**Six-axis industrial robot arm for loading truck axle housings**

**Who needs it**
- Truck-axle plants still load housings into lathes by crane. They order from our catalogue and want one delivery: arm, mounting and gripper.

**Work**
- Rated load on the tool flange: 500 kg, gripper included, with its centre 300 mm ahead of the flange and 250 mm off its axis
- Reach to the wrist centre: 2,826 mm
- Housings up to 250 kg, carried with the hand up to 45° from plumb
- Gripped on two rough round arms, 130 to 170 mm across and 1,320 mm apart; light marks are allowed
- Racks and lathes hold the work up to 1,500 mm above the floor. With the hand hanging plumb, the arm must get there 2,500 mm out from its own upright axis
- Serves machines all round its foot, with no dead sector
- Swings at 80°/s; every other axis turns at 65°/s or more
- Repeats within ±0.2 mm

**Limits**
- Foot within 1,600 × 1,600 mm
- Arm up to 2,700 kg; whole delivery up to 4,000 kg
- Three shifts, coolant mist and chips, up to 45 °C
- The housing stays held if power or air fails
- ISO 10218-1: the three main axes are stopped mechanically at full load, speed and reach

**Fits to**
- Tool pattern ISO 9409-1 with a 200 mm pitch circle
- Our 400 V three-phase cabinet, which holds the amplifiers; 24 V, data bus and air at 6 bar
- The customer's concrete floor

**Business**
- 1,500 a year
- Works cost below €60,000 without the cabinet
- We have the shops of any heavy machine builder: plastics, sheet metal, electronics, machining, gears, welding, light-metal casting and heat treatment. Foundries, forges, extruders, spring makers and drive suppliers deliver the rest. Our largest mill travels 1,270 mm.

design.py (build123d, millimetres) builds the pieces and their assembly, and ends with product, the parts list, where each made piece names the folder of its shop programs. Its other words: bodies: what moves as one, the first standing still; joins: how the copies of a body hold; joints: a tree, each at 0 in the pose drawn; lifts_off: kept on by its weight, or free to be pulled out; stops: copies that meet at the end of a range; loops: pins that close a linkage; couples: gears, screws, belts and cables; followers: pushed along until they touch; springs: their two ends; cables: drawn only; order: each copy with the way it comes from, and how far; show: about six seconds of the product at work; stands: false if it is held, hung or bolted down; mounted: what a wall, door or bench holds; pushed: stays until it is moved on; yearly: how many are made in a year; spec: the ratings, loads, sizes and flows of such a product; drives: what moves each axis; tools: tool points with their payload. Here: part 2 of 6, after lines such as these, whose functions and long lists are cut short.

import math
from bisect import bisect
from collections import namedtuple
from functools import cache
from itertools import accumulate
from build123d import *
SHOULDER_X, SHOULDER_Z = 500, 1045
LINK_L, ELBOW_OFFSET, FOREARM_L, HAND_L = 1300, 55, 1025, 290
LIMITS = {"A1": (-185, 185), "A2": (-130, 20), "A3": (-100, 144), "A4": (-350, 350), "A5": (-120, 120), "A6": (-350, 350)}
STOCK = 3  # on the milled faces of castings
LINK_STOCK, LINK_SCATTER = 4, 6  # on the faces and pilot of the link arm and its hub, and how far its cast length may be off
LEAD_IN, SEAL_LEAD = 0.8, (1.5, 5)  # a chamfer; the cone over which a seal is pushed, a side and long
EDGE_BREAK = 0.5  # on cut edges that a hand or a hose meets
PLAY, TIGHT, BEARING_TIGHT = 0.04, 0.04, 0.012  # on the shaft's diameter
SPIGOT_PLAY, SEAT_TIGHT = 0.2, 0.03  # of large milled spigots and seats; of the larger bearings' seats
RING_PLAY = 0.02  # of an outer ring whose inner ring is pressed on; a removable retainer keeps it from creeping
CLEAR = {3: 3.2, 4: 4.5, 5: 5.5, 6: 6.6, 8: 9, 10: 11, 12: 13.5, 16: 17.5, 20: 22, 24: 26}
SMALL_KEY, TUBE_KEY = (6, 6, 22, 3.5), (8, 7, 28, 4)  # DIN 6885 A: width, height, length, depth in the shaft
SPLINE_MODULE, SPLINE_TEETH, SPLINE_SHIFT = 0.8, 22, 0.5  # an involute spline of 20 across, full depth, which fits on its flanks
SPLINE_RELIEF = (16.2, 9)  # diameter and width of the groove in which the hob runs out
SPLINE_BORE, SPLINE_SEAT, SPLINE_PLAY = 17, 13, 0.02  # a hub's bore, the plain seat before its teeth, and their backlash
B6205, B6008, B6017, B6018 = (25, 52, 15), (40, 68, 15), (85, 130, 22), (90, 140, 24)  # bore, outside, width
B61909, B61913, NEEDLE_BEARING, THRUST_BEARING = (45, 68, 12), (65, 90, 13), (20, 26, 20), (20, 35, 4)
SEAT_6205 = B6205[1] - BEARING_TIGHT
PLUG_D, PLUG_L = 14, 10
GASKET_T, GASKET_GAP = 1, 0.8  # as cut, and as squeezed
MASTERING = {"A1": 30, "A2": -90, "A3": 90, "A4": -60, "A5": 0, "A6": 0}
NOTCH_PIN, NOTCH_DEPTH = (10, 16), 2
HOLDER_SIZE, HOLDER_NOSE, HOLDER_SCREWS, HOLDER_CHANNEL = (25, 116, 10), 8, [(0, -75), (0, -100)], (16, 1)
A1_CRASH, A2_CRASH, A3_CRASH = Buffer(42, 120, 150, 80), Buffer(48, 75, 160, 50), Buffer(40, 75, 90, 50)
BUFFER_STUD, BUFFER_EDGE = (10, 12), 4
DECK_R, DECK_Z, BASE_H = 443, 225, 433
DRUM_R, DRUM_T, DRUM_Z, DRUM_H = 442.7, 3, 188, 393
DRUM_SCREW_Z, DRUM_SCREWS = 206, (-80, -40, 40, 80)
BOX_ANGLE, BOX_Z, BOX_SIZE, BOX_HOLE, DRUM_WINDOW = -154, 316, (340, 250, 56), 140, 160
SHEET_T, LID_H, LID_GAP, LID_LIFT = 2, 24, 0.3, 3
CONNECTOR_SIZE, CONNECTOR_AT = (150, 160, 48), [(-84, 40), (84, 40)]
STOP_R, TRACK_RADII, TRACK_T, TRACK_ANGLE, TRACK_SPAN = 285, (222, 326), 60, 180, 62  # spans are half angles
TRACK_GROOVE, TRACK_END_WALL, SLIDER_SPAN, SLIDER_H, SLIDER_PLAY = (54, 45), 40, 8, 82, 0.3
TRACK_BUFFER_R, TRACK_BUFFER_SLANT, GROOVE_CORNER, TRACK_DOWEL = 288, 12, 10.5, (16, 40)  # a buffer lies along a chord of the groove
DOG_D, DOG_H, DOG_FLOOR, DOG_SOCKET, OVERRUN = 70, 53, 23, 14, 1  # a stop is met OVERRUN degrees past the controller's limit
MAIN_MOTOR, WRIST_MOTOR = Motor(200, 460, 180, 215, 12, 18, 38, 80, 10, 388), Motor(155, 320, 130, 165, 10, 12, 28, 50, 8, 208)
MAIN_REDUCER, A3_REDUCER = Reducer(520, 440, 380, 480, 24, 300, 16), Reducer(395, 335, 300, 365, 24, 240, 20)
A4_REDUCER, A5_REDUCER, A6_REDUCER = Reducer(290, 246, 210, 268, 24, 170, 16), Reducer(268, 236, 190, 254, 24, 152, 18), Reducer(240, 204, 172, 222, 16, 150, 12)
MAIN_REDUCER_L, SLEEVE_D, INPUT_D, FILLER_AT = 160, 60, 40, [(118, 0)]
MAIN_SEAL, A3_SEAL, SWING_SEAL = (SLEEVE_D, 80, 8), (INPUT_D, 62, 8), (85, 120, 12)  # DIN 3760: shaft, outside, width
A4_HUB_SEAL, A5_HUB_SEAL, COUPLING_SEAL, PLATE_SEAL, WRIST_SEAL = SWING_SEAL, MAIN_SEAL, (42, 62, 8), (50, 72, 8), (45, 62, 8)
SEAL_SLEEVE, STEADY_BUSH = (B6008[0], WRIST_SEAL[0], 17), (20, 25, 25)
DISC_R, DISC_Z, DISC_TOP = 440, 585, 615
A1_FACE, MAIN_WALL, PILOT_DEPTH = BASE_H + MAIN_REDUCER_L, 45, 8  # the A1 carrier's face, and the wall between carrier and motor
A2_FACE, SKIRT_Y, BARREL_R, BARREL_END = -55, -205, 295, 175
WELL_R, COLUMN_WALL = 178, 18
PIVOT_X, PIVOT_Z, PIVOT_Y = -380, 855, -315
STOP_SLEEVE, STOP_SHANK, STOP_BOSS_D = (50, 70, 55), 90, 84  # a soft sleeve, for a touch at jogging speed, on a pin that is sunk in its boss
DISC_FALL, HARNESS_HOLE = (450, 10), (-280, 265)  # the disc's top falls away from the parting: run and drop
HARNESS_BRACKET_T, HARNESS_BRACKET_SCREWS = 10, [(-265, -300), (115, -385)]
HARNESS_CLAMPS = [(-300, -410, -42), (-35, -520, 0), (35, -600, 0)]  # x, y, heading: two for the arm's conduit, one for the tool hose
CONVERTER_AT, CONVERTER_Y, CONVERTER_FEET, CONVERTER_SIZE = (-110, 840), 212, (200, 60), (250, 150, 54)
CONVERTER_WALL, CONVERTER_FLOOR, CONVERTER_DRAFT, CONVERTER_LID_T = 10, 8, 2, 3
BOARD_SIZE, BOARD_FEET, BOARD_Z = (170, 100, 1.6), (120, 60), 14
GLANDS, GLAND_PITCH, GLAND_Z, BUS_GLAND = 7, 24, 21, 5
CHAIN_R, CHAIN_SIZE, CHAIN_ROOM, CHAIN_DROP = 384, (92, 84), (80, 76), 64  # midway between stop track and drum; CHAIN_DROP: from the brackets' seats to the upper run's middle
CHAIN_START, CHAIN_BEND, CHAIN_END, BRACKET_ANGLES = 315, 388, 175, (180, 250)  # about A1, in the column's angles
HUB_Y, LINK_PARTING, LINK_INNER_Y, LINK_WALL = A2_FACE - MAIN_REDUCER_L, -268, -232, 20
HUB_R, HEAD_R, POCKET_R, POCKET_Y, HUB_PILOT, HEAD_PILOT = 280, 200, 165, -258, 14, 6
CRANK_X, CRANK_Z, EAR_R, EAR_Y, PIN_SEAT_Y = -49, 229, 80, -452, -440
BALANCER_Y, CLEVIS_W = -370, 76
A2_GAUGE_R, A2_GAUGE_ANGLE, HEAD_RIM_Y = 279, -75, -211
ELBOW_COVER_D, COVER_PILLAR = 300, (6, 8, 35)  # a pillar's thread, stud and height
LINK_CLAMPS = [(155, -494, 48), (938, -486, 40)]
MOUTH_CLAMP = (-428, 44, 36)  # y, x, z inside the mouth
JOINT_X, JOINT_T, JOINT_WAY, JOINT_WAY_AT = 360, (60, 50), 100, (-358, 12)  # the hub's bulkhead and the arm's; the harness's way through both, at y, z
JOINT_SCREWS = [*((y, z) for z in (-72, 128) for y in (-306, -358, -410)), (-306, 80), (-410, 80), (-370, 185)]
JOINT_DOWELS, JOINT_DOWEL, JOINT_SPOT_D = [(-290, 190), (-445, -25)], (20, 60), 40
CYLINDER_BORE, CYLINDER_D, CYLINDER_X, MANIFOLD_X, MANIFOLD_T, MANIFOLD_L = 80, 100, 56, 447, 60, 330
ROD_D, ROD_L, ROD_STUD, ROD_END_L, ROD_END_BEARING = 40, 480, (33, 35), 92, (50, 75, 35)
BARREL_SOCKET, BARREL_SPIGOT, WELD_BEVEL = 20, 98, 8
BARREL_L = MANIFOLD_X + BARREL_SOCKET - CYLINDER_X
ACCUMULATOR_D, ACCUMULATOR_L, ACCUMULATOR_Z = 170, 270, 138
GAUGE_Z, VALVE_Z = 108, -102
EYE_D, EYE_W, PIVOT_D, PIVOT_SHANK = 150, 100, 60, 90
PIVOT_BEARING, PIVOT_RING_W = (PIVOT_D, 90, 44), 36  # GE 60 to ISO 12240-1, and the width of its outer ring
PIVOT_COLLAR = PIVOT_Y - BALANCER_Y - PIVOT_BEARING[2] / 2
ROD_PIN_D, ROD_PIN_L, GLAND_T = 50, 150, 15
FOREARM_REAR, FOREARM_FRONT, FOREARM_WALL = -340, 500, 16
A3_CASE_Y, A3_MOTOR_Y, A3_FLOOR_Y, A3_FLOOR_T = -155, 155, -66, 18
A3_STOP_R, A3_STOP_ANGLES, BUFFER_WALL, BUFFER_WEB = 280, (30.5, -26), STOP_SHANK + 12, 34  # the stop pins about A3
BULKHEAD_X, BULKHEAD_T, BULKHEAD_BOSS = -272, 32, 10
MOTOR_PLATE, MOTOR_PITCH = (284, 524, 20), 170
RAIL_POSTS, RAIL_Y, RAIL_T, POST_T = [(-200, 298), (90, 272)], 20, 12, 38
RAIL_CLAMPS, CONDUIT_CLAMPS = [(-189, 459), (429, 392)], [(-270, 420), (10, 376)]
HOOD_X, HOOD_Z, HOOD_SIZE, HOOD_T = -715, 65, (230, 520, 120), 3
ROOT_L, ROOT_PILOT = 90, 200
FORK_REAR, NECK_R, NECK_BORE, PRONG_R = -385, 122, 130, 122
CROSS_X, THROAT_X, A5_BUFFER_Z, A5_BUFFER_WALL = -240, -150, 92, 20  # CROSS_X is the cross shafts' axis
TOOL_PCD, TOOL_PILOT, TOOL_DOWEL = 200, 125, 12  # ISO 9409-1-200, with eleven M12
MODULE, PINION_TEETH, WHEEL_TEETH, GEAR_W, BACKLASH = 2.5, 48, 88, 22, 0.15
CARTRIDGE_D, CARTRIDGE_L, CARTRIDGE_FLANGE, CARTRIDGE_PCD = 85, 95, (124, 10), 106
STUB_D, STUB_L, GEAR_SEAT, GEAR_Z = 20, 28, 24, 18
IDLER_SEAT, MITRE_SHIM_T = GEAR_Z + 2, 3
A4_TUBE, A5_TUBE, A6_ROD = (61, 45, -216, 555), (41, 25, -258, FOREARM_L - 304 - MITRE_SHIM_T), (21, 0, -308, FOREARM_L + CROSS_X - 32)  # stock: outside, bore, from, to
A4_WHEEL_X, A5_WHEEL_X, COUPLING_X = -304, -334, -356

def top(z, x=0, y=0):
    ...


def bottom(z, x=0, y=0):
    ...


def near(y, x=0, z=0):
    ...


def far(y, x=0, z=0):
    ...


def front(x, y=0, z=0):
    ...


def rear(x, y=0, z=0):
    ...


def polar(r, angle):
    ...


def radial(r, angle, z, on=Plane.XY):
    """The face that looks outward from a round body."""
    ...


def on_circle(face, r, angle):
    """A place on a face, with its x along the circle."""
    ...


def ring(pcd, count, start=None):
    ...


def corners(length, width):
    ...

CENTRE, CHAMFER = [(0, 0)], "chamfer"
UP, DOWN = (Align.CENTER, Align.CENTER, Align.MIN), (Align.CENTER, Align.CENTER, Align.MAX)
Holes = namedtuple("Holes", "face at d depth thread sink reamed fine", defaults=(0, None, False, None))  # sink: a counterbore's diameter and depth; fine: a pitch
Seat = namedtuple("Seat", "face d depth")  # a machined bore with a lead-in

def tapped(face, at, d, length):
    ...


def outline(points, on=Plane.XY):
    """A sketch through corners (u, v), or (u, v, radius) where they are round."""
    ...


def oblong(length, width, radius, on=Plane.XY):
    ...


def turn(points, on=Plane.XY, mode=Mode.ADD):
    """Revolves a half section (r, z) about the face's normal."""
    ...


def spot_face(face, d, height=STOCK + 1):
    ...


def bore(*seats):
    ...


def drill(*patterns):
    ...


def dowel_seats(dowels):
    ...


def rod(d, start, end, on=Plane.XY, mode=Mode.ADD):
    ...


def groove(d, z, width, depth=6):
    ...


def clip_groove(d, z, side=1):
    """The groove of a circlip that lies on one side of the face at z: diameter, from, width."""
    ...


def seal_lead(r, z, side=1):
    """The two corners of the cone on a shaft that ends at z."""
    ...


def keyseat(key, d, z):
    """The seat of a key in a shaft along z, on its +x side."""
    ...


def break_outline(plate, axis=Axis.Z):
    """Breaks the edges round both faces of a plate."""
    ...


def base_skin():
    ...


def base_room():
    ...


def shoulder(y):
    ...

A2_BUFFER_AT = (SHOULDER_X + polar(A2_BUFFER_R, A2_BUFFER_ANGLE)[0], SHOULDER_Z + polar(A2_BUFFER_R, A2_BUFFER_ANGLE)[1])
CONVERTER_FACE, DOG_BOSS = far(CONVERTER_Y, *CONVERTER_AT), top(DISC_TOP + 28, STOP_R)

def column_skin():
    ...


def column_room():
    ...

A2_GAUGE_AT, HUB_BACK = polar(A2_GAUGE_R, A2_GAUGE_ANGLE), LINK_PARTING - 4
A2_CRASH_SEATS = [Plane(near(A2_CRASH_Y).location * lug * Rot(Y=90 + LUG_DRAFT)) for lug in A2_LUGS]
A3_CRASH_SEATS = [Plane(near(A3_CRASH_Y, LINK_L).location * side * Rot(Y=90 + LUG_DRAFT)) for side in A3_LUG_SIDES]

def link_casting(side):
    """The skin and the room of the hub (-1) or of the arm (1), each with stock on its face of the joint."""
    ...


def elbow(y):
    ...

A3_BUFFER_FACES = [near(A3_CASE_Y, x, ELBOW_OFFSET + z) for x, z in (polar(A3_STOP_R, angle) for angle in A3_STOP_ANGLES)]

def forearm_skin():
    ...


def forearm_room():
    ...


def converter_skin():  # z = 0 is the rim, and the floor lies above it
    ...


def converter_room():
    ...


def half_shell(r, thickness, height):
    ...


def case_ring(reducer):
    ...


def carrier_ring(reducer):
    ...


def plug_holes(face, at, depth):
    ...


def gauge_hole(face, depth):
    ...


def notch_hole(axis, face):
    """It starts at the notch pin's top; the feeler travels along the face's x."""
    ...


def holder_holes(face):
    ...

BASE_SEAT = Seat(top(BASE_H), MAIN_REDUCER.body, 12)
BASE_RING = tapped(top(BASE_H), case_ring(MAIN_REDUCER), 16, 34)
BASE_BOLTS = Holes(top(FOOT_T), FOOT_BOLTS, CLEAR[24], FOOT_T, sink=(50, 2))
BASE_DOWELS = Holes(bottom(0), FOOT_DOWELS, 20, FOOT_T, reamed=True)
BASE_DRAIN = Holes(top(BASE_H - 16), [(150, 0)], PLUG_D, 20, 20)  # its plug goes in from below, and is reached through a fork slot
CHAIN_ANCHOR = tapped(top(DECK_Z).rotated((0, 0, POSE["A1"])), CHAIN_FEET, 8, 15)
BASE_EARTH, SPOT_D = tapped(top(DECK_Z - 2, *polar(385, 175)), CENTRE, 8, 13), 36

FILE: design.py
BASE_DRUM_HOLES = [tapped(radial(DRUM_R, BOX_ANGLE + half + angle, DRUM_SCREW_Z), CENTRE, 6, 12) for half in (0, 180) for angle in DRUM_SCREWS]


def make_base():
    with BuildPart() as base:
        add(base_skin())
        add(base_room(), mode=Mode.SUBTRACT)
        split(bisect_by=top(0))
        split(bisect_by=bottom(BASE_H))
        bore(BASE_SEAT)
        spot_face(BASE_EARTH.face, SPOT_D)
        drill(BASE_RING, BASE_BOLTS, BASE_DRAIN, CHAIN_ANCHOR, BASE_EARTH, *BASE_DRUM_HOLES)
        dowel_seats(BASE_DOWELS)
    return base.part


def half_angle(d):
    return math.degrees(math.asin(d / 2 / STOP_R))


TRACK_Z = BASE_H + 50  # on the A1 reducer's flange, under eight of its screws
SLIDER_TRAVEL = LIMITS["A1"][1] + OVERRUN - TRACK_ANGLE + half_angle(DOG_D) + SLIDER_SPAN
# A buffer's rounded edge meets the slider's end.
TRACK_SEATS = [Plane(Rot(Z=side * (SLIDER_TRAVEL + SLIDER_SPAN)) * Pos(TRACK_BUFFER_R - A1_CRASH.d / 2 + BUFFER_EDGE, side * BUFFER_EDGE) * Rot(Z=side * TRACK_BUFFER_SLANT)
                     * Pos(A1_CRASH.d / 2 - BUFFER_EDGE, side * (A1_CRASH.length - BUFFER_EDGE), TRACK_T - TRACK_GROOVE[1] / 2) * Rot(X=side * 90)) for side in (-1, 1)]
TRACK_HOLES = Holes(top(TRACK_T), [(u, v) for u, v in case_ring(MAIN_REDUCER) if abs(math.degrees(math.atan2(v, u))) < TRACK_SPAN], CLEAR[16], TRACK_T, sink=(26, 20))
TRACK_DOWELS = Holes(bottom(0), [at for at in ring(MAIN_REDUCER.case_pcd, 4) if at[0] > 0], TRACK_DOWEL[0], TRACK_DOWEL[1] / 2 + 2, reamed=True)
TRACK_BUFFER_HOLES = [Holes(Plane(seat.location * Rot(X=180)).offset(TRACK_END_WALL), CENTRE, BUFFER_STUD[0], TRACK_END_WALL, TRACK_END_WALL) for seat in TRACK_SEATS]
A1_GAUGE_R, A1_NOTCH_ANGLE = 318, -58
A1_NOTCH = notch_hole("A1", on_circle(top(TRACK_T), A1_GAUGE_R, A1_NOTCH_ANGLE))


def sector(inner, outer, span):
    with BuildSketch() as sketch:
        with BuildLine():
            for r in (inner, outer):
                CenterArc((0, 0), r, -span, 2 * span)
            for angle in (-span, span):
                Line(polar(inner, angle), polar(outer, angle))
        make_face()
    return sketch.sketch


def track_groove():
    """Its flat ends are the buffers' seats."""
    width, depth = TRACK_GROOVE
    with BuildPart() as room:
        extrude(top(TRACK_T) * sector(STOP_R - width / 2, STOP_R + width / 2, TRACK_SPAN), depth, (0, 0, -1))
        for seat in TRACK_SEATS:
            split(bisect_by=seat)
        fillet(room.edges().filter_by(Axis.Z), GROOVE_CORNER)
    return room.part


def make_stop_track():
    with BuildPart() as track:
        extrude(sector(*TRACK_RADII, TRACK_SPAN), TRACK_T, (0, 0, 1))
        for seat in TRACK_SEATS:  # a flat on each end wall lies square to the buffer's hole
            split(bisect_by=seat.offset(-TRACK_END_WALL))
        add(track_groove(), mode=Mode.SUBTRACT)
        drill(TRACK_HOLES, A1_NOTCH, *TRACK_BUFFER_HOLES)
        dowel_seats(TRACK_DOWELS)
    return track.part


def make_stop_slider():  # the column's disc keeps it in its groove
    half = TRACK_GROOVE[0] / 2 - SLIDER_PLAY
    with BuildPart() as slider:
        extrude(sector(STOP_R - half, STOP_R + half, SLIDER_SPAN), SLIDER_H, (0, 0, 1))
        fillet(slider.edges().filter_by(Axis.Z), 3)
    return slider.part


def make_stop_dog():  # the buffer's force presses it on its socket with 150 MPa, and is 0.4 of what would lift it off its screw
    r, hole = (DOG_D - PLAY) / 2, CLEAR[20] / 2
    with BuildPart() as dog:
        turn([(hole, 0), (r, 0, CHAMFER), (r, DOG_H, CHAMFER), (16.5, DOG_H, CHAMFER), (16.5, DOG_FLOOR), (hole, DOG_FLOOR)])
    return dog.part


HOLDER_HOLES = [gauge_hole(top(HOLDER_SIZE[2]), HOLDER_SIZE[2]), Holes(top(HOLDER_SIZE[2]), HOLDER_SCREWS, 6.1, HOLDER_SIZE[2])]


@cache
def make_gauge_holder():
    """Reaches over a joint with a gauge cartridge; the edges of its channel seat it on a round housing"""
    with BuildPart() as holder:
        with Locations((0, HOLDER_NOSE - HOLDER_SIZE[1] / 2)):
            Box(*HOLDER_SIZE, align=UP)
            Box(HOLDER_CHANNEL[0], HOLDER_SIZE[1], HOLDER_CHANNEL[1], align=UP, mode=Mode.SUBTRACT)
        drill(*HOLDER_HOLES)
    return holder.part


def notch_blank():
    r, length = (NOTCH_PIN[0] + SEAT_TIGHT) / 2, NOTCH_PIN[1]
    with BuildPart() as blank:
        turn([(0, -length), (r, -length, CHAMFER), (r, 0), (0, 0)])
    return blank.part


@cache
def make_notch_pin():
    """Hardened. Its notch of 90 degrees runs across the feeler's travel, so that the feeler may stand 3 to either side"""
    with BuildPart() as pin:
        add(notch_blank())
        extrude(outline([(0, -NOTCH_DEPTH), (NOTCH_DEPTH, 0), (-NOTCH_DEPTH, 0)], Plane.XZ), NOTCH_PIN[0], both=True, mode=Mode.SUBTRACT)
    return pin.part


BOX_FACE = radial(DRUM_R + DRUM_T, 0, BOX_Z - DRUM_Z)
DRUM_HOLES = [Holes(radial(DRUM_R + DRUM_T, angle, DRUM_SCREW_Z - DRUM_Z), CENTRE, CLEAR[6], DRUM_T + 1) for angle in DRUM_SCREWS]


def make_front_drum():
    with BuildPart() as drum:
        half_shell(DRUM_R, DRUM_T, DRUM_H)
        drill(*DRUM_HOLES)
    return drum.part


def make_rear_drum():
    half = math.degrees(DRUM_WINDOW / 2 / (DRUM_R + DRUM_T / 2))
    with BuildPart() as drum:
        add(make_front_drum())
        extrude(outline([(0, 0), polar(500, -half), polar(500, half)], top(BOX_Z - DRUM_Z)), DRUM_WINDOW / 2, both=True, mode=Mode.SUBTRACT)  # cable window
    return drum.part


@cache
def make_box_saddle():
    """Joins the flat box to the round drum, above and below."""
    r, half = DRUM_R + DRUM_T, BOX_SIZE[0] / 2 - 2 * SHEET_T
    with BuildPart() as saddle:
        extrude(outline([(r - 60, -half), (r + 20, -half, 5), (r + 20, half, 5), (r - 60, half)]), DRUM_T)
        rod(2 * r, 0, DRUM_T, Plane.XY.rotated((0, 0, 180)), Mode.SUBTRACT)
    return saddle.part


def channel(width, length, height, t, on=Plane.XZ):
    """A U folded from sheet, with an inside radius of its thickness."""
    out, inner = width / 2, width / 2 - t
    extrude(outline([(-out, height), (-out, 0, 2 * t), (out, 0, 2 * t), (out, height), (inner, height), (inner, t, t), (-inner, t, t), (-inner, height)], on), length / 2, both=True)


def tray(length, width, height):
    channel(length, width - 4 * SHEET_T, height, SHEET_T)
    channel(width, length - 4 * SHEET_T, height, SHEET_T, Plane.YZ)


LID_SIZE = (BOX_SIZE[0] + 2 * (SHEET_T + LID_GAP), BOX_SIZE[1] + 2 * (SHEET_T + LID_GAP), LID_H)
LID_SCREWS, LID_SCREW_Z, CLINCH_HOLE = [(-60, 0), (60, 0)], 12, 5.4
LID_HOLES = [Holes(radial(LID_SIZE[0] / 2, angle, LID_LIFT + LID_SCREW_Z), LID_SCREWS, CLEAR[4], SHEET_T) for angle in (0, 180)]
CLINCH_HOLES = [Holes(radial(BOX_SIZE[0] / 2, angle, BOX_SIZE[2] - LID_SCREW_Z), LID_SCREWS, CLINCH_HOLE, SHEET_T) for angle in (0, 180)]
CONNECTOR_FEET = corners(110, 110)
CONNECTOR_HOLES = Holes(top(SHEET_T), [(x + u, -y + v) for x, y in CONNECTOR_AT for u, v in CONNECTOR_FEET], CLEAR[4], SHEET_T)


def make_connection_box():
    with BuildPart() as box:
        tray(*BOX_SIZE)
        drill(Holes(top(SHEET_T), CENTRE, BOX_HOLE, SHEET_T), *CLINCH_HOLES)
    return box.part


def make_connection_lid():
    with BuildPart() as lid:
        tray(*LID_SIZE)
        drill(Holes(top(SHEET_T), [(x, -y) for x, y in CONNECTOR_AT], 120, SHEET_T), CONNECTOR_HOLES, *LID_HOLES)
    return lid.part


CONVERTER_SCREWS = corners(CONVERTER_SIZE[0] - 18, CONVERTER_SIZE[1] - 18) + corners(78, CONVERTER_SIZE[1] - CONVERTER_WALL)
CONVERTER_RIM = tapped(bottom(0), CONVERTER_SCREWS, 4, 11)
CONVERTER_MOUNT = Holes(bottom(CONVERTER_SIZE[2] - CONVERTER_FLOOR), corners(*CONVERTER_FEET), CLEAR[6], CONVERTER_FLOOR)
BOARD_HOLES = tapped(bottom(CONVERTER_SIZE[2] - BOARD_Z), corners(*BOARD_FEET), 3, 8)
GLAND_DEPTH = CONVERTER_SIZE[2] - GLAND_Z
CABLE_ENTRIES = Holes(near(GLAND_DEPTH * math.tan(math.radians(CONVERTER_DRAFT)) - CONVERTER_SIZE[1] / 2, 0, GLAND_DEPTH).rotated((-CONVERTER_DRAFT, 0, 0)),
                      [((k - GLANDS // 2) * GLAND_PITCH, 0) for k in range(GLANDS)], 12, CONVERTER_WALL + 1, CONVERTER_WALL + 1, fine=1.5)


def make_converter_box():
    with BuildPart() as box:
        add(converter_skin())
        add(converter_room(), mode=Mode.SUBTRACT)
        split(bisect_by=top(0))
        for holes in (CONVERTER_MOUNT, BOARD_HOLES):
            drill(Holes(holes.face.offset(2), holes.at, 14, 2), holes)
        drill(CONVERTER_RIM, CABLE_ENTRIES)
    return box.part


def make_converter_lid():
    with BuildPart() as lid:
        extrude(oblong(*CONVERTER_SIZE[:2], 14), CONVERTER_LID_T)
        drill(Holes(top(CONVERTER_LID_T), CONVERTER_SCREWS, CLEAR[4], CONVERTER_LID_T))
    return lid.part


def make_converter_gasket():
    with BuildPart() as gasket:
        extrude(oblong(*CONVERTER_SIZE[:2], 14), GASKET_T)
        extrude(oblong(CONVERTER_SIZE[0] - 2 * CONVERTER_WALL, CONVERTER_SIZE[1] - 2 * CONVERTER_WALL, 12), GASKET_T, mode=Mode.SUBTRACT)
        drill(Holes(top(GASKET_T), CONVERTER_SCREWS, CLEAR[4], GASKET_T))
    return gasket.part


def make_converter_board():
    with BuildPart() as board:
        Box(*BOARD_SIZE, align=UP)
        drill(Holes(top(BOARD_SIZE[2]), corners(*BOARD_FEET), CLEAR[3], BOARD_SIZE[2]))
    return board.part


# ======== Column
A1_MOTOR_FACE, A2_MOTOR_FACE = top(A1_FACE + MAIN_WALL), shoulder(A2_FACE + MAIN_WALL)
PIVOT_FACE, A2_BUFFER_FACE = near(PIVOT_Y, PIVOT_X, PIVOT_Z), near(HUB_Y, *A2_BUFFER_AT)
DISC_FACE = Plane((0, 0, DISC_TOP), (1, 0, 0), (0, -DISC_FALL[1], DISC_FALL[0]))
RIM_CLAMP_FACE = radial(DISC_R, 180, (DISC_Z + DISC_TOP) / 2)
A1_PILOT = Seat(bottom(DISC_Z), MAIN_REDUCER.carrier, PILOT_DEPTH)
A2_PILOT = Seat(near(A2_FACE - PILOT_DEPTH, SHOULDER_X, SHOULDER_Z), MAIN_REDUCER.carrier, PILOT_DEPTH)
PIVOT_SEAT = Seat(PIVOT_FACE, PIVOT_D, PIVOT_SHANK + 3)
HARNESS_WAY = Holes(top(DISC_TOP), [HARNESS_HOLE], 90, DISC_TOP - DISC_Z)
A2_STOP_SEAT, DOG_SEAT = Seat(A2_BUFFER_FACE, STOP_SLEEVE[0], STOP_SHANK), Seat(bottom(DISC_Z, STOP_R), DOG_D, DOG_SOCKET)
DOG_HOLE = tapped(DOG_SEAT.face.offset(-DOG_SOCKET), CENTRE, 20, 26)
COLUMN_STUDS = [Holes(DISC_FACE, HARNESS_BRACKET_SCREWS, 12, 24, 24), tapped(RIM_CLAMP_FACE, CENTRE, 12, 15)]
BRACKET_HOLES = [tapped(bottom(DISC_Z + 2, *polar(CHAIN_R, angle)), CENTRE, 12, 13) for angle in BRACKET_ANGLES]
COLUMN_EARTH = tapped(bottom(DISC_Z + 2, *polar(375, 157)), CENTRE, 8, 13)
A1_GAUGE = gauge_hole(top(DISC_TOP - 7, *polar(A1_GAUGE_R, TRACK_ANGLE + A1_NOTCH_ANGLE - MASTERING["A1"])), DISC_TOP - 7 - DISC_Z)
A2_NOTCH = notch_hole("A2", on_circle(near(SKIRT_Y, SHOULDER_X, SHOULDER_Z), A2_GAUGE_R, A2_GAUGE_ANGLE - MASTERING["A2"]))
CONVERTER_HOLES = tapped(CONVERTER_FACE, corners(*CONVERTER_FEET), 6, 13)
SEAL_DEPTH = 24


def motor_seats(face):
    return [Seat(face, MAIN_MOTOR.spigot, 5), Seat(face.offset(-5), MAIN_SEAL[1], SEAL_DEPTH - 5), Seat(face.offset(-SEAL_DEPTH), 66, MAIN_WALL - SEAL_DEPTH)]


def motor_holes(face):  # the motor's screws, the carrier's screws and the oil filler
    return [tapped(face, ring(MAIN_MOTOR.pcd, 4), 12, 26), Holes(face, carrier_ring(MAIN_REDUCER), CLEAR[20], MAIN_WALL), plug_holes(face, FILLER_AT, MAIN_WALL)]


def make_column():
    with BuildPart() as column:
        add(column_skin())
        add(column_room(), mode=Mode.SUBTRACT)
        for face in (A1_MOTOR_FACE, A2_MOTOR_FACE):
            spot_face(face, 2 * WELL_R - 14)
            bore(*motor_seats(face))
            drill(*motor_holes(face))
        spot_face(PIVOT_FACE, 120)
        spot_face(A2_BUFFER_FACE, STOP_BOSS_D + 4)
        spot_face(CONVERTER_FACE, 250)
        for holes in (*BRACKET_HOLES, COLUMN_EARTH):
            spot_face(holes.face, SPOT_D)
        spot_face(A1_GAUGE.face, 20)
        bore(A1_PILOT, A2_PILOT, PIVOT_SEAT, A2_STOP_SEAT, DOG_SEAT)
        drill(HARNESS_WAY, CONVERTER_HOLES, COLUMN_EARTH, DOG_HOLE, *BRACKET_HOLES, *COLUMN_STUDS, A1_GAUGE, A2_NOTCH)
    return column.part


HARNESS_BRACKET_HOLES = [Holes(top(HARNESS_BRACKET_T), HARNESS_BRACKET_SCREWS, CLEAR[12], HARNESS_BRACKET_T),
                         Holes(top(HARNESS_BRACKET_T), [clamp[:2] for clamp in HARNESS_CLAMPS], 12, HARNESS_BRACKET_T, HARNESS_BRACKET_T)]


def make_harness_bracket():
    """A bow with both ends on the disc; the accumulator dips inside it"""
    with BuildPart() as bracket:
        extrude(outline([(-282, -265, 15), (-335, -425, 30), (-70, -550, 30), (25, -635, 20), (60, -630, 20), (152, -368, 15), (100, -350, 15), (45, -490, 25),
                         (-50, -490, 40), (-262, -392, 20), (-228, -283, 15)]), HARNESS_BRACKET_T)
        break_outline(bracket)
        drill(*HARNESS_BRACKET_HOLES)
    return bracket.part


# ======== Link arm
PIN_FACE, PIN_SCREWS = near(PIN_SEAT_Y, CRANK_X, CRANK_Z), ring(72, 4)
HEAD_RING = Holes(near(POCKET_Y, LINK_L), carrier_ring(A3_REDUCER), CLEAR[16], HUB_Y - HEAD_PILOT - POCKET_Y)
HEAD_RIM, HEAD_RIM_D, SCREW_SEAT_D = far(HEAD_RIM_Y, LINK_L), 370, 300
HUB_SEAT, HEAD_FLOOR = Seat(far(HUB_Y), MAIN_REDUCER.body, HUB_PILOT), far(HUB_Y - HEAD_PILOT, LINK_L)
# At the head the pocket's wall stays as cast, clear of the A3 reducer, and the carrier's two dowels set the arm's length, whatever the casting has shrunk
HEAD_DOWELS = Holes(HEAD_FLOOR, ring(276, 2, 0), TOOL_DOWEL, 14, reamed=True)
LINK_DRAIN = plug_holes(near(HUB_BACK), [(-170, 0)], 43)
LINK_EARTH = tapped(near(HUB_BACK, -45, -110), CENTRE, 8, 13)
A2_GAUGE = gauge_hole(near(HUB_BACK, *A2_GAUGE_AT), 50)
A3_GAUGE_ANGLE, A3_GAUGE_Y = -75, HEAD_RIM_Y - 7.5
A3_NOTCH = notch_hole("A3", radial(175, A3_GAUGE_ANGLE + MASTERING["A3"], A3_GAUGE_Y, far(0, LINK_L)))
HUB_RING, LINK_CLAMP_HOLES = tapped(HUB_SEAT.face, case_ring(MAIN_REDUCER), 16, 34), [tapped(near(y, x, z), CENTRE, 12, 13) for x, y, z in LINK_CLAMPS]
A2_CRASH_HOLES, A3_CRASH_HOLES = ([tapped(seat, CENTRE, BUFFER_STUD[0], BUFFER_STUD[1] + 3) for seat in seats] for seats in (A2_CRASH_SEATS, A3_CRASH_SEATS))
JOINT_SPOTS = Holes(rear(JOINT_X - JOINT_T[0] - STOCK), [(y, -z) for y, z in JOINT_SCREWS], JOINT_SPOT_D, STOCK)
HUB_JOINT = [Holes(front(JOINT_X), JOINT_SCREWS, CLEAR[20], JOINT_T[0]), Holes(front(JOINT_X), JOINT_DOWELS, JOINT_DOWEL[0], JOINT_T[0] + STOCK, reamed=True)]

ARM_JOINT = [Holes(rear(JOINT_X), JOINT_SPOTS.at, 20, JOINT_T[1], JOINT_T[1]),
             Holes(rear(JOINT_X), [(y, -z) for y, z in JOINT_DOWELS], JOINT_DOWEL[0], JOINT_DOWEL[1] / 2 + 2, reamed=True)]
PILLAR_HOLES = tapped(near(POCKET_Y + 12, LINK_L), ring(156, 4, 0), COVER_PILLAR[0], COVER_PILLAR[1] + 3)
ELBOW_COVER_HOLES = Holes(top(SHEET_T), PILLAR_HOLES.at, CLEAR[PILLAR_HOLES.d], SHEET_T)
HUB_HOLES = [LINK_DRAIN, LINK_EARTH, A2_GAUGE, tapped(PIN_FACE, PIN_SCREWS, 8, 15), LINK_CLAMP_HOLES[0], Holes(near(*MOUTH_CLAMP).offset(46), CENTRE, 12, 46, 46), *A2_CRASH_HOLES]
ARM_HOLES = [PILLAR_HOLES, A3_NOTCH, LINK_CLAMP_HOLES[1], *A3_CRASH_HOLES]


def make_link_hub():
    skin, room = link_casting(-1)
    with BuildPart() as hub:
        add(skin)
        add(room, mode=Mode.SUBTRACT)
        split(bisect_by=rear(JOINT_X))
        spot_face(HUB_SEAT.face, 2 * HUB_R, LINK_STOCK + 1)
        bore(HUB_SEAT)
        turn([(0, 0), (ROD_PIN_D / 2, 0), (ROD_PIN_D / 2, -ROD_PIN_L - 2), (0, -ROD_PIN_L - 17)], PIN_FACE, Mode.SUBTRACT)
        drill(HUB_RING, JOINT_SPOTS, HUB_JOINT[0], *HUB_HOLES)
        dowel_seats(HUB_JOINT[1])
    return hub.part


def make_link_arm():
    skin, room = link_casting(1)
    with BuildPart() as link:
        add(skin)
        add(room, mode=Mode.SUBTRACT)
        split(bisect_by=front(JOINT_X))
        for face, d in ((HEAD_RIM, HEAD_RIM_D), (HEAD_FLOOR, A3_REDUCER.carrier + 2), (HEAD_RING.face, SCREW_SEAT_D)):
            spot_face(face, d, LINK_STOCK + 1)
        drill(HEAD_RING, *ARM_JOINT, *ARM_HOLES)
        dowel_seats(HEAD_DOWELS)
    return link.part


def make_elbow_cover():
    """Keeps the conduit off the heads of the A3 carrier's screws."""
    with BuildPart() as cover:
        rod(ELBOW_COVER_D, 0, SHEET_T)
        drill(ELBOW_COVER_HOLES)
    return cover.part


# ======== Counterbalance
GLAND_SCREWS = ring(106, 6, 0)
MANIFOLD_SIDE = 30
MANIFOLD_OUTLINE = [(MANIFOLD_SIDE, MANIFOLD_L / 2, 12), (-MANIFOLD_SIDE, MANIFOLD_L / 2, 12), (-MANIFOLD_SIDE, 62, 15), (-65, 32, 40), (-65, -32, 40), (-MANIFOLD_SIDE, -62, 15),
                    (-MANIFOLD_SIDE, -MANIFOLD_L / 2, 12), (MANIFOLD_SIDE, -MANIFOLD_L / 2, 12), (MANIFOLD_SIDE, -62, 15), (65, -32, 40), (65, 32, 40), (MANIFOLD_SIDE, 62, 15)]
MANIFOLD_SEAT = Seat(top(MANIFOLD_T), CYLINDER_BORE, MANIFOLD_T)
BARREL_SEAT = Seat(bottom(0), BARREL_SPIGOT, BARREL_SOCKET)  # the barrel reaches past the piston's furthest place
PORT_RELIEF = Holes(bottom(BARREL_SOCKET), CENTRE, CYLINDER_BORE + 4, 18)  # keeps the ports' edges off the piston seal as it goes in
MANIFOLD_RING = tapped(top(MANIFOLD_T), GLAND_SCREWS, 10, 18)
ACCUMULATOR_PORTS = tapped(bottom(0), [(0, ACCUMULATOR_Z), (0, -ACCUMULATOR_Z)], 27, 24)
OIL_WAYS = [plug_holes(radial(MANIFOLD_L / 2, angle, MANIFOLD_T / 2), CENTRE, MANIFOLD_L / 2 - 36) for angle in (90, 270)]
SERVICE_PORTS = Holes(rear(-MANIFOLD_SIDE, 0, MANIFOLD_T / 2), [(GAUGE_Z, 0), (VALVE_Z, 0)], PLUG_D, MANIFOLD_SIDE, 15)
EYE_CLIP = clip_groove(PIVOT_BEARING[1], PIVOT_RING_W / 2)
BREATHER = Holes(front(CYLINDER_X), [(-22, -25)], 4, 26)  # vents and drains the room behind the piston into the gap round the pivot pin


def make_cylinder_eye():
    seat, r = (PIVOT_BEARING[1] - SEAT_TIGHT) / 2, EYE_D / 2
    with BuildPart() as eye:
        turn([(40, -EYE_W / 2, CHAMFER), (r - 3, -EYE_W / 2), (r, 3 - EYE_W / 2), (r, EYE_W / 2 - 3), (r - 3, EYE_W / 2), (seat, EYE_W / 2, CHAMFER),
              (seat, -PIVOT_RING_W / 2), (40, -PIVOT_RING_W / 2)])
        rod(EYE_CLIP[0], EYE_CLIP[1], EYE_CLIP[1] + EYE_CLIP[2], mode=Mode.SUBTRACT)
        split(bisect_by=rear(CYLINDER_X))
        drill(BREATHER)
    return eye.part


def make_cylinder_barrel():
    """Bevelled for a full weld to the eye. Its bore is honed in line with the manifold's once both are welded on."""
    r, hole, spigot = CYLINDER_D / 2, CYLINDER_BORE / 2, (BARREL_SPIGOT - PLAY) / 2
    with BuildPart() as barrel:
        turn([(hole, 0), (r - WELD_BEVEL, 0), (r, WELD_BEVEL), (r, BARREL_L - BARREL_SOCKET), (spigot, BARREL_L - BARREL_SOCKET), (spigot, BARREL_L, CHAMFER),
              (hole + SEAL_LEAD[0], BARREL_L), (hole, BARREL_L - SEAL_LEAD[1])])
    return barrel.part


def make_manifold():
    with BuildPart() as manifold:
        extrude(outline(MANIFOLD_OUTLINE), MANIFOLD_T)
        bore(MANIFOLD_SEAT, BARREL_SEAT)
        drill(PORT_RELIEF, MANIFOLD_RING, ACCUMULATOR_PORTS, *OIL_WAYS, SERVICE_PORTS)
    return manifold.part


GLAND_HOLES = Holes(top(GLAND_T), GLAND_SCREWS, CLEAR[10], GLAND_T)
GLAND_GROOVE, ROD_GROOVE = (75.2, -12, 4), (48, -10, 7)  # diameter, from, width
PISTON_GROOVE, GUIDE_GROOVE, HUB_GROOVE = (70, -22, 7), (77, -12.5, 10), (44.7, 7, 4)


def make_gland():
    r, spigot = ROD_D / 2, (CYLINDER_BORE - PLAY) / 2
    with BuildPart() as gland:
        turn([(r, -20, CHAMFER), (spigot, -20, CHAMFER), (spigot, 0), (64, 0, CHAMFER), (64, GLAND_T, CHAMFER), (30, GLAND_T), (30, GLAND_T + 15, CHAMFER), (r, GLAND_T + 15, CHAMFER)])
        groove(*GLAND_GROOVE)
        rod(ROD_GROOVE[0], ROD_GROOVE[1], ROD_GROOVE[1] + ROD_GROOVE[2], mode=Mode.SUBTRACT)
        drill(GLAND_HOLES)
    return gland.part


def make_piston():  # it runs on a guide strip, clear of the bore; z = 0 is the rod's end
    r = CYLINDER_BORE / 2 - 0.2
    with BuildPart() as piston:
        turn([(11, 0), (11, -15), (16.5, -15), (16.5, -27), (r, -27, CHAMFER), (r, -1, CHAMFER), (30, -1), (30, 14, CHAMFER), (ROD_D / 2, 14, CHAMFER), (ROD_D / 2, 0)])
        groove(*PISTON_GROOVE)
        groove(*GUIDE_GROOVE)
        rod(HUB_GROOVE[0], HUB_GROOVE[1], HUB_GROOVE[1] + HUB_GROOVE[2], mode=Mode.SUBTRACT)
    return piston.part


ROD_THREAD, ROD_RELIEF = tapped(bottom(0), CENTRE, 20, 40), (30, ROD_L, 4)


def make_piston_rod():  # the gland goes on over the cone at the piston's end
    r, stud_r, end = ROD_D / 2 - PLAY, ROD_STUD[0] / 2, ROD_L + ROD_STUD[1]
    with BuildPart() as shaft:
        turn([(0, 0), *seal_lead(r, 0, -1)[::-1], (r, ROD_L), (stud_r, ROD_L), (stud_r, end, CHAMFER), (0, end)])
        groove(*ROD_RELIEF)
        drill(ROD_THREAD)
    return shaft.part


PIVOT_END = PIVOT_COLLAR + PIVOT_BEARING[2]
PIVOT_THREAD = tapped(top(PIVOT_END), CENTRE, 16, 30)


def make_pivot_pin():
    shank, journal = (PIVOT_D + TIGHT) / 2, (PIVOT_D + BEARING_TIGHT) / 2
    with BuildPart() as pin:
        turn([(0, -PIVOT_SHANK), (shank, -PIVOT_SHANK, CHAMFER), (shank, 0), (35, 0), (35, PIVOT_COLLAR, CHAMFER), (journal, PIVOT_COLLAR), (journal, PIVOT_END, CHAMFER), (0, PIVOT_END)])
        drill(PIVOT_THREAD)
    return pin.part


def make_pivot_cap():
    with BuildPart() as cap:
        turn([(8.75, 0), (34, 0, CHAMFER), (34, 30), (EYE_D / 2 + 2, 30, CHAMFER), (EYE_D / 2 + 2, 36), (EYE_D / 2, 38), (13, 38), (13, 20), (8.75, 20)])
    return cap.part


ROD_PIN_HOLES = Holes(top(8), PIN_SCREWS, CLEAR[8], 8)


def make_rod_pin():
    r = (ROD_PIN_D - PLAY) / 2
    with BuildPart() as pin:
        turn([(0, -ROD_PIN_L), (r, -ROD_PIN_L, CHAMFER), (r, 0), (46, 0), (46, 8, CHAMFER), (0, 8)])
        drill(ROD_PIN_HOLES)
    return pin.part


ROD_SPACER_L = (CLEVIS_W - ROD_END_BEARING[2]) / 2 - 1


@cache
def make_rod_spacer():
    with BuildPart() as spacer:
        turn([(ROD_PIN_D / 2, 0, CHAMFER), (29, 0, CHAMFER), (29, ROD_SPACER_L, CHAMFER), (ROD_PIN_D / 2, ROD_SPACER_L, CHAMFER)])
    return spacer.part


# ======== Forearm
PLATE_SCREWS, PLATE_DOWELS, ROOT_DOWEL = corners(262, 170) + corners(212, 448), [(-131, 0), (131, 0)], [(112, 0)]
A3_CASE_FACE = near(A3_CASE_Y, 0, ELBOW_OFFSET)
A3_SEAL_FACE = near(A3_FLOOR_Y, 0, ELBOW_OFFSET)
FOREARM_SEATS = {
    "reducer": Seat(A3_CASE_FACE, A3_REDUCER.body, A3_FLOOR_Y - A3_CASE_Y - 2), "motor": Seat(elbow(A3_MOTOR_Y), MAIN_MOTOR.spigot, 5),
    "sleeve": Seat(elbow(A3_MOTOR_Y - 5), 70, 36), "seal": Seat(A3_SEAL_FACE, A3_SEAL[1], 10),
    "bearing": Seat(rear(BULKHEAD_X), B6018[1] + RING_PLAY, B6018[2]), "hub seal": Seat(rear(BULKHEAD_X + B6018[2]), A4_HUB_SEAL[1], A4_HUB_SEAL[2] + 2),
    "root": Seat(front(FOREARM_FRONT), ROOT_PILOT, 10)}
FOREARM_HOLES = {
    "reducer": tapped(A3_CASE_FACE, case_ring(A3_REDUCER), 12, 32), "motor": tapped(elbow(A3_MOTOR_Y), ring(MAIN_MOTOR.pcd, 4), 12, 26),
    "plate": tapped(rear(FOREARM_REAR), PLATE_SCREWS, 8, 23), "dowels": Holes(rear(FOREARM_REAR), PLATE_DOWELS, 8, 16, reamed=True),
    "root": tapped(front(FOREARM_FRONT), case_ring(A4_REDUCER), 10, 28), "rail": Holes(near(RAIL_Y - POST_T), RAIL_POSTS, CLEAR[12], POST_T),
    "earth": tapped(far(A3_MOTOR_Y, 0, ELBOW_OFFSET + 116), CENTRE, 8, 16), "root dowel": Holes(front(FOREARM_FRONT), ROOT_DOWEL, 8, 20, reamed=True)}
A3_STOP_SEATS = [Seat(face, STOP_SLEEVE[0], STOP_SHANK) for face in A3_BUFFER_FACES]
DRIFT_HOLE = plug_holes(far(35, A3_BUFFER_FACES[0].origin.X, A3_BUFFER_FACES[0].origin.Z), CENTRE, 26)  # for the mill's fixture, and to drive a bent pin out
DRIFT_WAY = Holes(A3_BUFFER_FACES[0], CENTRE, 20, BUFFER_WALL + 4)
FOREARM_PLUGS = [plug_holes(radial(203, angle, -72, elbow(0)), CENTRE, 46) for angle in (-95, -65)]  # into the room behind the A3 reducer
BULKHEAD_PLUGS = Holes(rear(BULKHEAD_X - STOCK), [polar(88, side * angle) for angle in (20, 65, 110) for side in (-1, 1)], PLUG_D,
                       BULKHEAD_T + STOCK, BULKHEAD_T + STOCK)  # the mill's fixture holds the casting by these holes
BOSS_DRAFT = math.degrees(math.atan2(4, STOCK - A3_CASE_Y))
A3_GAUGE_FACE = Plane(radial(198.5, A3_GAUGE_ANGLE, A3_GAUGE_Y - 0.6, elbow(0)).location * Rot(X=BOSS_DRAFT) * Rot(Z=180))  # along the reducer's boss


def make_forearm():
    with BuildPart() as forearm:
        add(forearm_skin())
        add(forearm_room(), mode=Mode.SUBTRACT)
        split(bisect_by=front(FOREARM_REAR))
        split(bisect_by=rear(FOREARM_FRONT))
        spot_face(A3_CASE_FACE, 404)
        spot_face(elbow(A3_MOTOR_Y), 280)
        spot_face(rear(BULKHEAD_X), 150)
        for face in A3_BUFFER_FACES:
            spot_face(face, STOP_BOSS_D + 4)
        bore(*FOREARM_SEATS.values(), *A3_STOP_SEATS)
        drill(*FOREARM_HOLES.values(), *FOREARM_PLUGS, BULKHEAD_PLUGS, DRIFT_HOLE, DRIFT_WAY, holder_holes(A3_GAUGE_FACE))
    return forearm.part


@cache
def make_stop_pin():
    """A2's buffer bends it with 440 MPa, and it presses on the column's iron with 220; A3's with 220, and on the forearm's aluminium with 120."""
    r = (STOP_SLEEVE[0] + TIGHT) / 2
    with BuildPart() as pin:
        turn([(0, -STOP_SHANK), (r, -STOP_SHANK, CHAMFER), (r, STOP_SLEEVE[2], CHAMFER), (0, STOP_SLEEVE[2])])
    return pin.part


MOTOR_ROW = [MOTOR_PITCH, -MOTOR_PITCH, 0]  # A4, A5, A6
PLATE_SEATS = [*(Seat(top(MOTOR_PLATE[2], 0, v), WRIST_MOTOR.spigot, MOTOR_PLATE[2] if v else 5) for v in MOTOR_ROW),
               Seat(top(MOTOR_PLATE[2] - 5), PLATE_SEAL[1], 11), Seat(top(MOTOR_PLATE[2] - 16), 60, 4)]  # the middle one holds the coupling's seal
PLATE_HOLES = [Holes(top(MOTOR_PLATE[2]), PLATE_SCREWS, CLEAR[8], MOTOR_PLATE[2]), Holes(bottom(0), PLATE_DOWELS, 8, MOTOR_PLATE[2], reamed=True),
               Holes(top(MOTOR_PLATE[2]), [(u, v + row) for row in MOTOR_ROW for u, v in ring(WRIST_MOTOR.pcd, 4)], 10, MOTOR_PLATE[2], MOTOR_PLATE[2]),
               Holes(top(MOTOR_PLATE[2]), [(-100, -190), (-100, -85), (-100, 190)], PLUG_D, MOTOR_PLATE[2], MOTOR_PLATE[2])]  # drain, level and filler of the gears' oil


def make_motor_plate():
    with BuildPart() as plate:
        extrude(oblong(*MOTOR_PLATE[:2], 70), MOTOR_PLATE[2])
        break_outline(plate)
        bore(*PLATE_SEATS)
        drill(PLATE_HOLES[0], *PLATE_HOLES[2:])
        dowel_seats(PLATE_HOLES[1])
    return plate.part


RAIL_HOLES = Holes(top(RAIL_T), RAIL_POSTS + RAIL_CLAMPS + CONDUIT_CLAMPS, 12, RAIL_T, RAIL_T)


def make_hose_rail():
    """Carries the tool hose over the forearm, and the hood behind the motors."""
    (x1, z1), (x2, z2) = RAIL_POSTS
    with BuildPart() as rail:
        extrude(outline([(HOOD_X + HOOD_T, -170), (HOOD_X + 30, -170, 10), (HOOD_X + 30, 270, 15), (-330, 270, 30),
                         (-270, 330, 15), (x1 - 20, 330, 6), (x1 - 20, z1 - 20, 19), (x1 + 20, z1 - 20, 19), (x1 + 20, 392, 20),
                         (x2 - 20, 340, 20), (x2 - 20, z2 - 20, 19), (x2 + 20, z2 - 20, 19), (x2 + 20, 350, 20), (455, 335, 15), (455, 415, 15), (405, 415, 15), (385, 372, 15),
                         (110, 386), (-150, 428, 15), (-165, 483, 15), (-215, 483, 15), (-298, 435, 15), (-298, 362, 15), (-345, 325, 30), (HOOD_X + HOOD_T, 325)]), RAIL_T)
        break_outline(rail)
        drill(RAIL_HOLES)
    return rail.part


def make_motor_hood():
    with BuildPart() as hood:
        channel(*HOOD_SIZE, HOOD_T)
        lips = hood.edges().group_by(Axis.Z)[-1]
        chamfer(hood.edges().filter_by(Plane.XZ) - lips + lips.filter_by(Axis.Y), EDGE_BREAK)
    return hood.part


ROOT_HOLES = Holes(top(ROOT_L), case_ring(A4_REDUCER), CLEAR[10], ROOT_L)
ROOT_DOWEL_HOLE = Holes(bottom(0), ROOT_DOWEL, 8, 10, reamed=True)
A4_GAUGE_ANGLE, A4_GAUGE_X = 30, FORK_REAR + 12
A4_GAUGE_FACE = radial(A4_REDUCER.flange / 2, A4_GAUGE_ANGLE, FOREARM_L + A4_GAUGE_X - FOREARM_FRONT)


def make_wrist_root():
    r, pilot = A4_REDUCER.flange / 2, (ROOT_PILOT - SPIGOT_PLAY) / 2
    with BuildPart() as root:
        turn([(90, -8, CHAMFER), (pilot, -8, CHAMFER), (pilot, 0), (r, 0, CHAMFER), (r, ROOT_L, CHAMFER), (A4_REDUCER.body / 2, ROOT_L, CHAMFER), (A4_REDUCER.body / 2, 10), (90, 10)])
        drill(ROOT_HOLES, ROOT_DOWEL_HOLE, holder_holes(A4_GAUGE_FACE))
    return root.part


# ======== Wrist gearing: it runs at up to 19 m/s, so the flanks are honed after hardening and every mesh runs in oil
def flank(module, teeth, r, thinned=BACKLASH):
    """The point of an involute flank of 20 degrees at radius r, for a tooth that lies on +x."""
    pitch_r = module * teeth / 2
    involute = lambda radius: math.tan(a := math.acos(min(1, pitch_r * math.cos(math.radians(20)) / radius))) - a
    return polar(r, math.degrees((math.pi * module / 2 - thinned) / (2 * pitch_r) + involute(pitch_r) - involute(r)))


def tip_r(teeth):
    return MODULE * (teeth / 2 + 1)


def between_flanks(side):
    """A flank of three points and its mirror image about x."""
    other = [(p.X, -p.Y) for p in side]
    with BuildSketch() as gap:
        with BuildLine():
            ThreePointArc(*side)
            Line(side[2], other[2])
            ThreePointArc(*other[::-1])
            Line(other[0], side[0])
        make_face()
    return gap.sketch


def cut_gaps(side, teeth, angle, start, end):
    gap = between_flanks(side)
    with BuildSketch(top(start)) as gaps:
        with PolarLocations(0, teeth, angle):
            add(gap)
    extrude(gaps.sketch, end - start, (0, 0, 1), mode=Mode.SUBTRACT)


def cut_teeth(teeth, z):
    r = MODULE * teeth / 2
    side = [Vector(flank(MODULE, teeth, radius)).rotate(Axis.Z, -180 / teeth) for radius in (r - 1.25 * MODULE, r, r + MODULE + 0.2)]
    cut_gaps(side, teeth, 180 / teeth, z, z + GEAR_W)


# Every hub on a cross shaft is splined. With three teeth in four bearing, A5's rated torque (59 N m here) presses on the flanks with 25 MPa, the motor's peak with 46.
SPLINE_ROOT = SPLINE_MODULE * (SPLINE_TEETH + 2 * SPLINE_SHIFT - 2.5)


def spline_flank(inner, play):
    outer, thicker = STUB_D + 0.2, 2 * SPLINE_SHIFT * SPLINE_MODULE * math.tan(math.radians(20))
    return [Vector(flank(SPLINE_MODULE, SPLINE_TEETH, d / 2, play - thicker)) for d in (inner, (inner + outer) / 2, outer)]


def spline_shaft(start, end):
    side = [p.rotate(Axis.Z, -180 / SPLINE_TEETH) for p in spline_flank(SPLINE_ROOT, SPLINE_PLAY)]
    cut_gaps(side, SPLINE_TEETH, 180 / SPLINE_TEETH, start, end)


def spline_hub(start, end):
    cut_gaps(spline_flank(SPLINE_BORE - 0.2, 0), SPLINE_TEETH, 0, start, end)


def rim(teeth, z):
    return [(tip_r(teeth), z), (tip_r(teeth), z + GEAR_W)]


@cache
def make_side_gear():
    start, end = CARTRIDGE_FLANGE[1], GEAR_Z + GEAR_W
    with BuildPart() as gear:
        turn([(STUB_D / 2, start, CHAMFER), (16, start), (16, GEAR_Z), *rim(PINION_TEETH, GEAR_Z), (18, end, CHAMFER), (18, start + GEAR_SEAT),
              (SPLINE_BORE / 2, start + GEAR_SEAT), (SPLINE_BORE / 2, start + SPLINE_SEAT + LEAD_IN), (STUB_D / 2, start + SPLINE_SEAT)])
        cut_teeth(PINION_TEETH, GEAR_Z)
        spline_hub(start, end)
    return gear.part


IDLER_CLIP, PIN_CLIP = (clip_groove(d, IDLER_SEAT + B6205[2]) for d in (B6205[1], B6205[0]))


@cache
def make_idler():
    with BuildPart() as gear:
        turn([(23, GEAR_Z), *rim(PINION_TEETH, GEAR_Z), (SEAT_6205 / 2, GEAR_Z + GEAR_W, CHAMFER), (SEAT_6205 / 2, IDLER_SEAT), (23, IDLER_SEAT)])
        rod(IDLER_CLIP[0], IDLER_CLIP[1], IDLER_CLIP[1] + IDLER_CLIP[2], mode=Mode.SUBTRACT)
        cut_teeth(PINION_TEETH, GEAR_Z)
    return gear.part


@cache
def make_idler_pin():
    shank, journal = (STUB_D + TIGHT) / 2, (B6205[0] + BEARING_TIGHT) / 2
    with BuildPart() as pin:
        turn([(0, -20), (shank, -20, CHAMFER), (shank, 0), (16, 0), (16, IDLER_SEAT), (journal, IDLER_SEAT), (journal, GEAR_Z + GEAR_W, CHAMFER), (0, GEAR_Z + GEAR_W)])
        groove(*PIN_CLIP)
    return pin.part


CARTRIDGE_SCREWS = ring(CARTRIDGE_PCD, 4)
CARTRIDGE_HOLES = Holes(top(CARTRIDGE_FLANGE[1]), CARTRIDGE_SCREWS, CLEAR[6], CARTRIDGE_FLANGE[1])
CROSS_ENDS = ((-CARTRIDGE_L, -1), (CARTRIDGE_FLANGE[1], 1))  # a cross shaft's two shoulders, and the way that each faces
BEARING_INSET = 4
CARTRIDGE_BEARINGS = (BEARING_INSET - CARTRIDGE_L, CARTRIDGE_FLANGE[1] - BEARING_INSET - B6205[2])
CROSS_SPLINES = [sorted((z + side * SPLINE_SEAT, z + side * STUB_L)) for z, side in CROSS_ENDS]
SPLINE_RELIEFS = [(SPLINE_RELIEF[0], z + side * SPLINE_SEAT - SPLINE_RELIEF[1] * (side > 0), SPLINE_RELIEF[1]) for z, side in CROSS_ENDS]
JOURNAL_CLIPS = [clip_groove(B6205[0], z - side * BEARING_INSET, side) for z, side in CROSS_ENDS]
STUB_CLIPS = [clip_groove(STUB_D, z + side * GEAR_SEAT, side) for z, side in CROSS_ENDS]


@cache
def make_cartridge():
    """Carries a cross shaft in two bearings; five alike serve the wrist."""
    r, seat, (flange, t), end = (CARTRIDGE_D - PLAY / 2) / 2, SEAT_6205 / 2, CARTRIDGE_FLANGE, 1 - CARTRIDGE_L
    inner, outer = CARTRIDGE_BEARINGS[0] + B6205[2], CARTRIDGE_BEARINGS[1]
    with BuildPart() as housing:
        turn([(seat, end, CHAMFER), (r, end, CHAMFER), (r, 0), (flange / 2, 0), (flange / 2, t, CHAMFER), (seat, t, CHAMFER), (seat, outer), (23, outer), (23, inner), (seat, inner)])
        drill(CARTRIDGE_HOLES)
    return housing.part


@cache
def make_cross_shaft():
    stub, journal, start, end = (STUB_D - PLAY) / 2, (B6205[0] + BEARING_TIGHT) / 2, -CARTRIDGE_L, CARTRIDGE_FLANGE[1]
    with BuildPart() as shaft:
        turn([(0, start - STUB_L), (stub, start - STUB_L, CHAMFER), (stub, start), (journal, start, CHAMFER), (journal, end, CHAMFER), (stub, end), (stub, end + STUB_L, CHAMFER), (0, end + STUB_L)])
        for ends in CROSS_SPLINES:
            spline_shaft(*ends)
        for cut in JOURNAL_CLIPS + STUB_CLIPS + SPLINE_RELIEFS:
            groove(*cut)
    return shaft.part


# The three drive shafts, in the forearm's x. Each is located in the wrist and slides in its wheel, so that the forearm may grow with heat
# and the wrist comes off with its shafts. Ground seats are diameter, from, to.
A5_BEARING_X, HOLLOW_MITRE_X = FOREARM_L + FORK_REAR - 7, (FOREARM_L + CROSS_X - 100, FOREARM_L + CROSS_X - 70)
A4_SEATS, A4_KEYS = [(60 - PLAY, A4_TUBE[2], -174), (60 - PLAY, 492, A4_TUBE[3])], (-197, 534)
A5_SEATS = [(40 - PLAY, A5_TUBE[2], -218), (40 + TIGHT, A5_BEARING_X - SEAL_SLEEVE[2], A5_BEARING_X), (40 + BEARING_TIGHT, A5_BEARING_X, A5_BEARING_X + 16),
            (40 - PLAY, A5_BEARING_X + 16, A5_TUBE[3])]
A5_KEYS = (-240, sum(HOLLOW_MITRE_X) / 2)
GEAR_SPACER_X = A5_BEARING_X + B6008[2]
MITRE_SCREW_Z, DOG_POINT = 89, (4, 2.5)  # seal sleeve, bearing, spacer and gear stand between the tube's step and the set screw's dog
A5_DOG_HOLE = Holes(radial(B6008[0] / 2, -90, FOREARM_L + CROSS_X - MITRE_SCREW_Z), CENTRE, *DOG_POINT)
STEADY_X = sum(A5_TUBE[2:]) / 2  # a bush here lifts the A6 shaft's whirling speed to 6000 rpm, twice its top speed
STEADY_FEED = Holes(radial(A5_TUBE[0] / 2, 0, STEADY_X), CENTRE, 3, 10)  # lets the bush's retainer in
NEEDLE_SEATS = [(NEEDLE_BEARING[1] - SEAT_TIGHT, x, x + NEEDLE_BEARING[2]) for x in (A5_TUBE[2], A5_TUBE[3] - NEEDLE_BEARING[2])]
A6_KEY, MITRE_PIN_Z = -294, 52
A6_PIN = Holes(radial(A6_ROD[0] / 2, 0, FOREARM_L + CROSS_X - MITRE_PIN_Z), CENTRE, 6, A6_ROD[0])


def drive_tube(stock, seats, keys):
    d, hole, start, end = stock
    rod(d, start, end)
    rod(hole, start, end, mode=Mode.SUBTRACT)
    for seat, a, b in seats:
        groove(seat, a, b - a)
    for z in keys:
        keyseat(TUBE_KEY, seats[0][0] + PLAY, z)


def make_a4_shaft():
    with BuildPart() as shaft:
        drive_tube(A4_TUBE, A4_SEATS, A4_KEYS)
    return shaft.part


def make_a5_shaft():
    with BuildPart() as shaft:
        drive_tube(A5_TUBE, A5_SEATS, A5_KEYS)
        for seat in NEEDLE_SEATS:
            rod(*seat, mode=Mode.SUBTRACT)
        drill(STEADY_FEED, A5_DOG_HOLE)
    return shaft.part


def make_gear_spacer():
    """Sets the hollow mitre gear's mesh, and takes its thrust to the bearing."""
    r, length = (B6008[0] + SPIGOT_PLAY) / 2, HOLLOW_MITRE_X[0] - GEAR_SPACER_X
    with BuildPart() as spacer:
        turn([(r, 0, CHAMFER), (24.5, 0, CHAMFER), (24.5, length, CHAMFER), (r, length, CHAMFER)])
    return spacer.part


def make_mitre_shim():
    """Backs the front thrust bearing, and sets the pinned mitre gear's mesh: it is ground to the thickness that each wrist is measured to need."""
    r, outside = (STUB_D + SPIGOT_PLAY) / 2, THRUST_BEARING[1] / 2
    with BuildPart() as shim:
        turn([(r, 0), (outside, 0), (outside, MITRE_SHIM_T), (r, MITRE_SHIM_T)])
    return shim.part


def make_a6_shaft():
    with BuildPart() as shaft:
        rod(STUB_D - PLAY, *A6_ROD[2:])
        keyseat(SMALL_KEY, STUB_D, A6_KEY)
        drill(A6_PIN)
    return shaft.part


# The wheels are shut in between bulkhead and A6 motor: bearing, A4 wheel, bearing, A5 wheel, bearing, coupling.
A4_HUB, A5_HUB = (-219, -178), (A5_TUBE[2], -222)  # the keyed bores
END_FLOAT, SEAL_GAP = 0.5, 2  # a seal behind each bearing keeps the oil with the wheels
COUPLING_STEP, COUPLING_END = COUPLING_X + 47, COUPLING_X + 76


def bell_mouth(bearing, seal, x, bell):
    """The seats of a seal and a bearing in a wheel, from the bell's bore out to the face at x; the shoulder bears on the outer ring alone."""
    seat, floor = (bearing[1] + RING_PLAY) / 2, x + bearing[2]
    end = floor + SEAL_GAP + seal[2]
    return [(bell, end), (seal[1] / 2, end), (seal[1] / 2, floor, CHAMFER), (seat, floor), (seat, x, CHAMFER)]
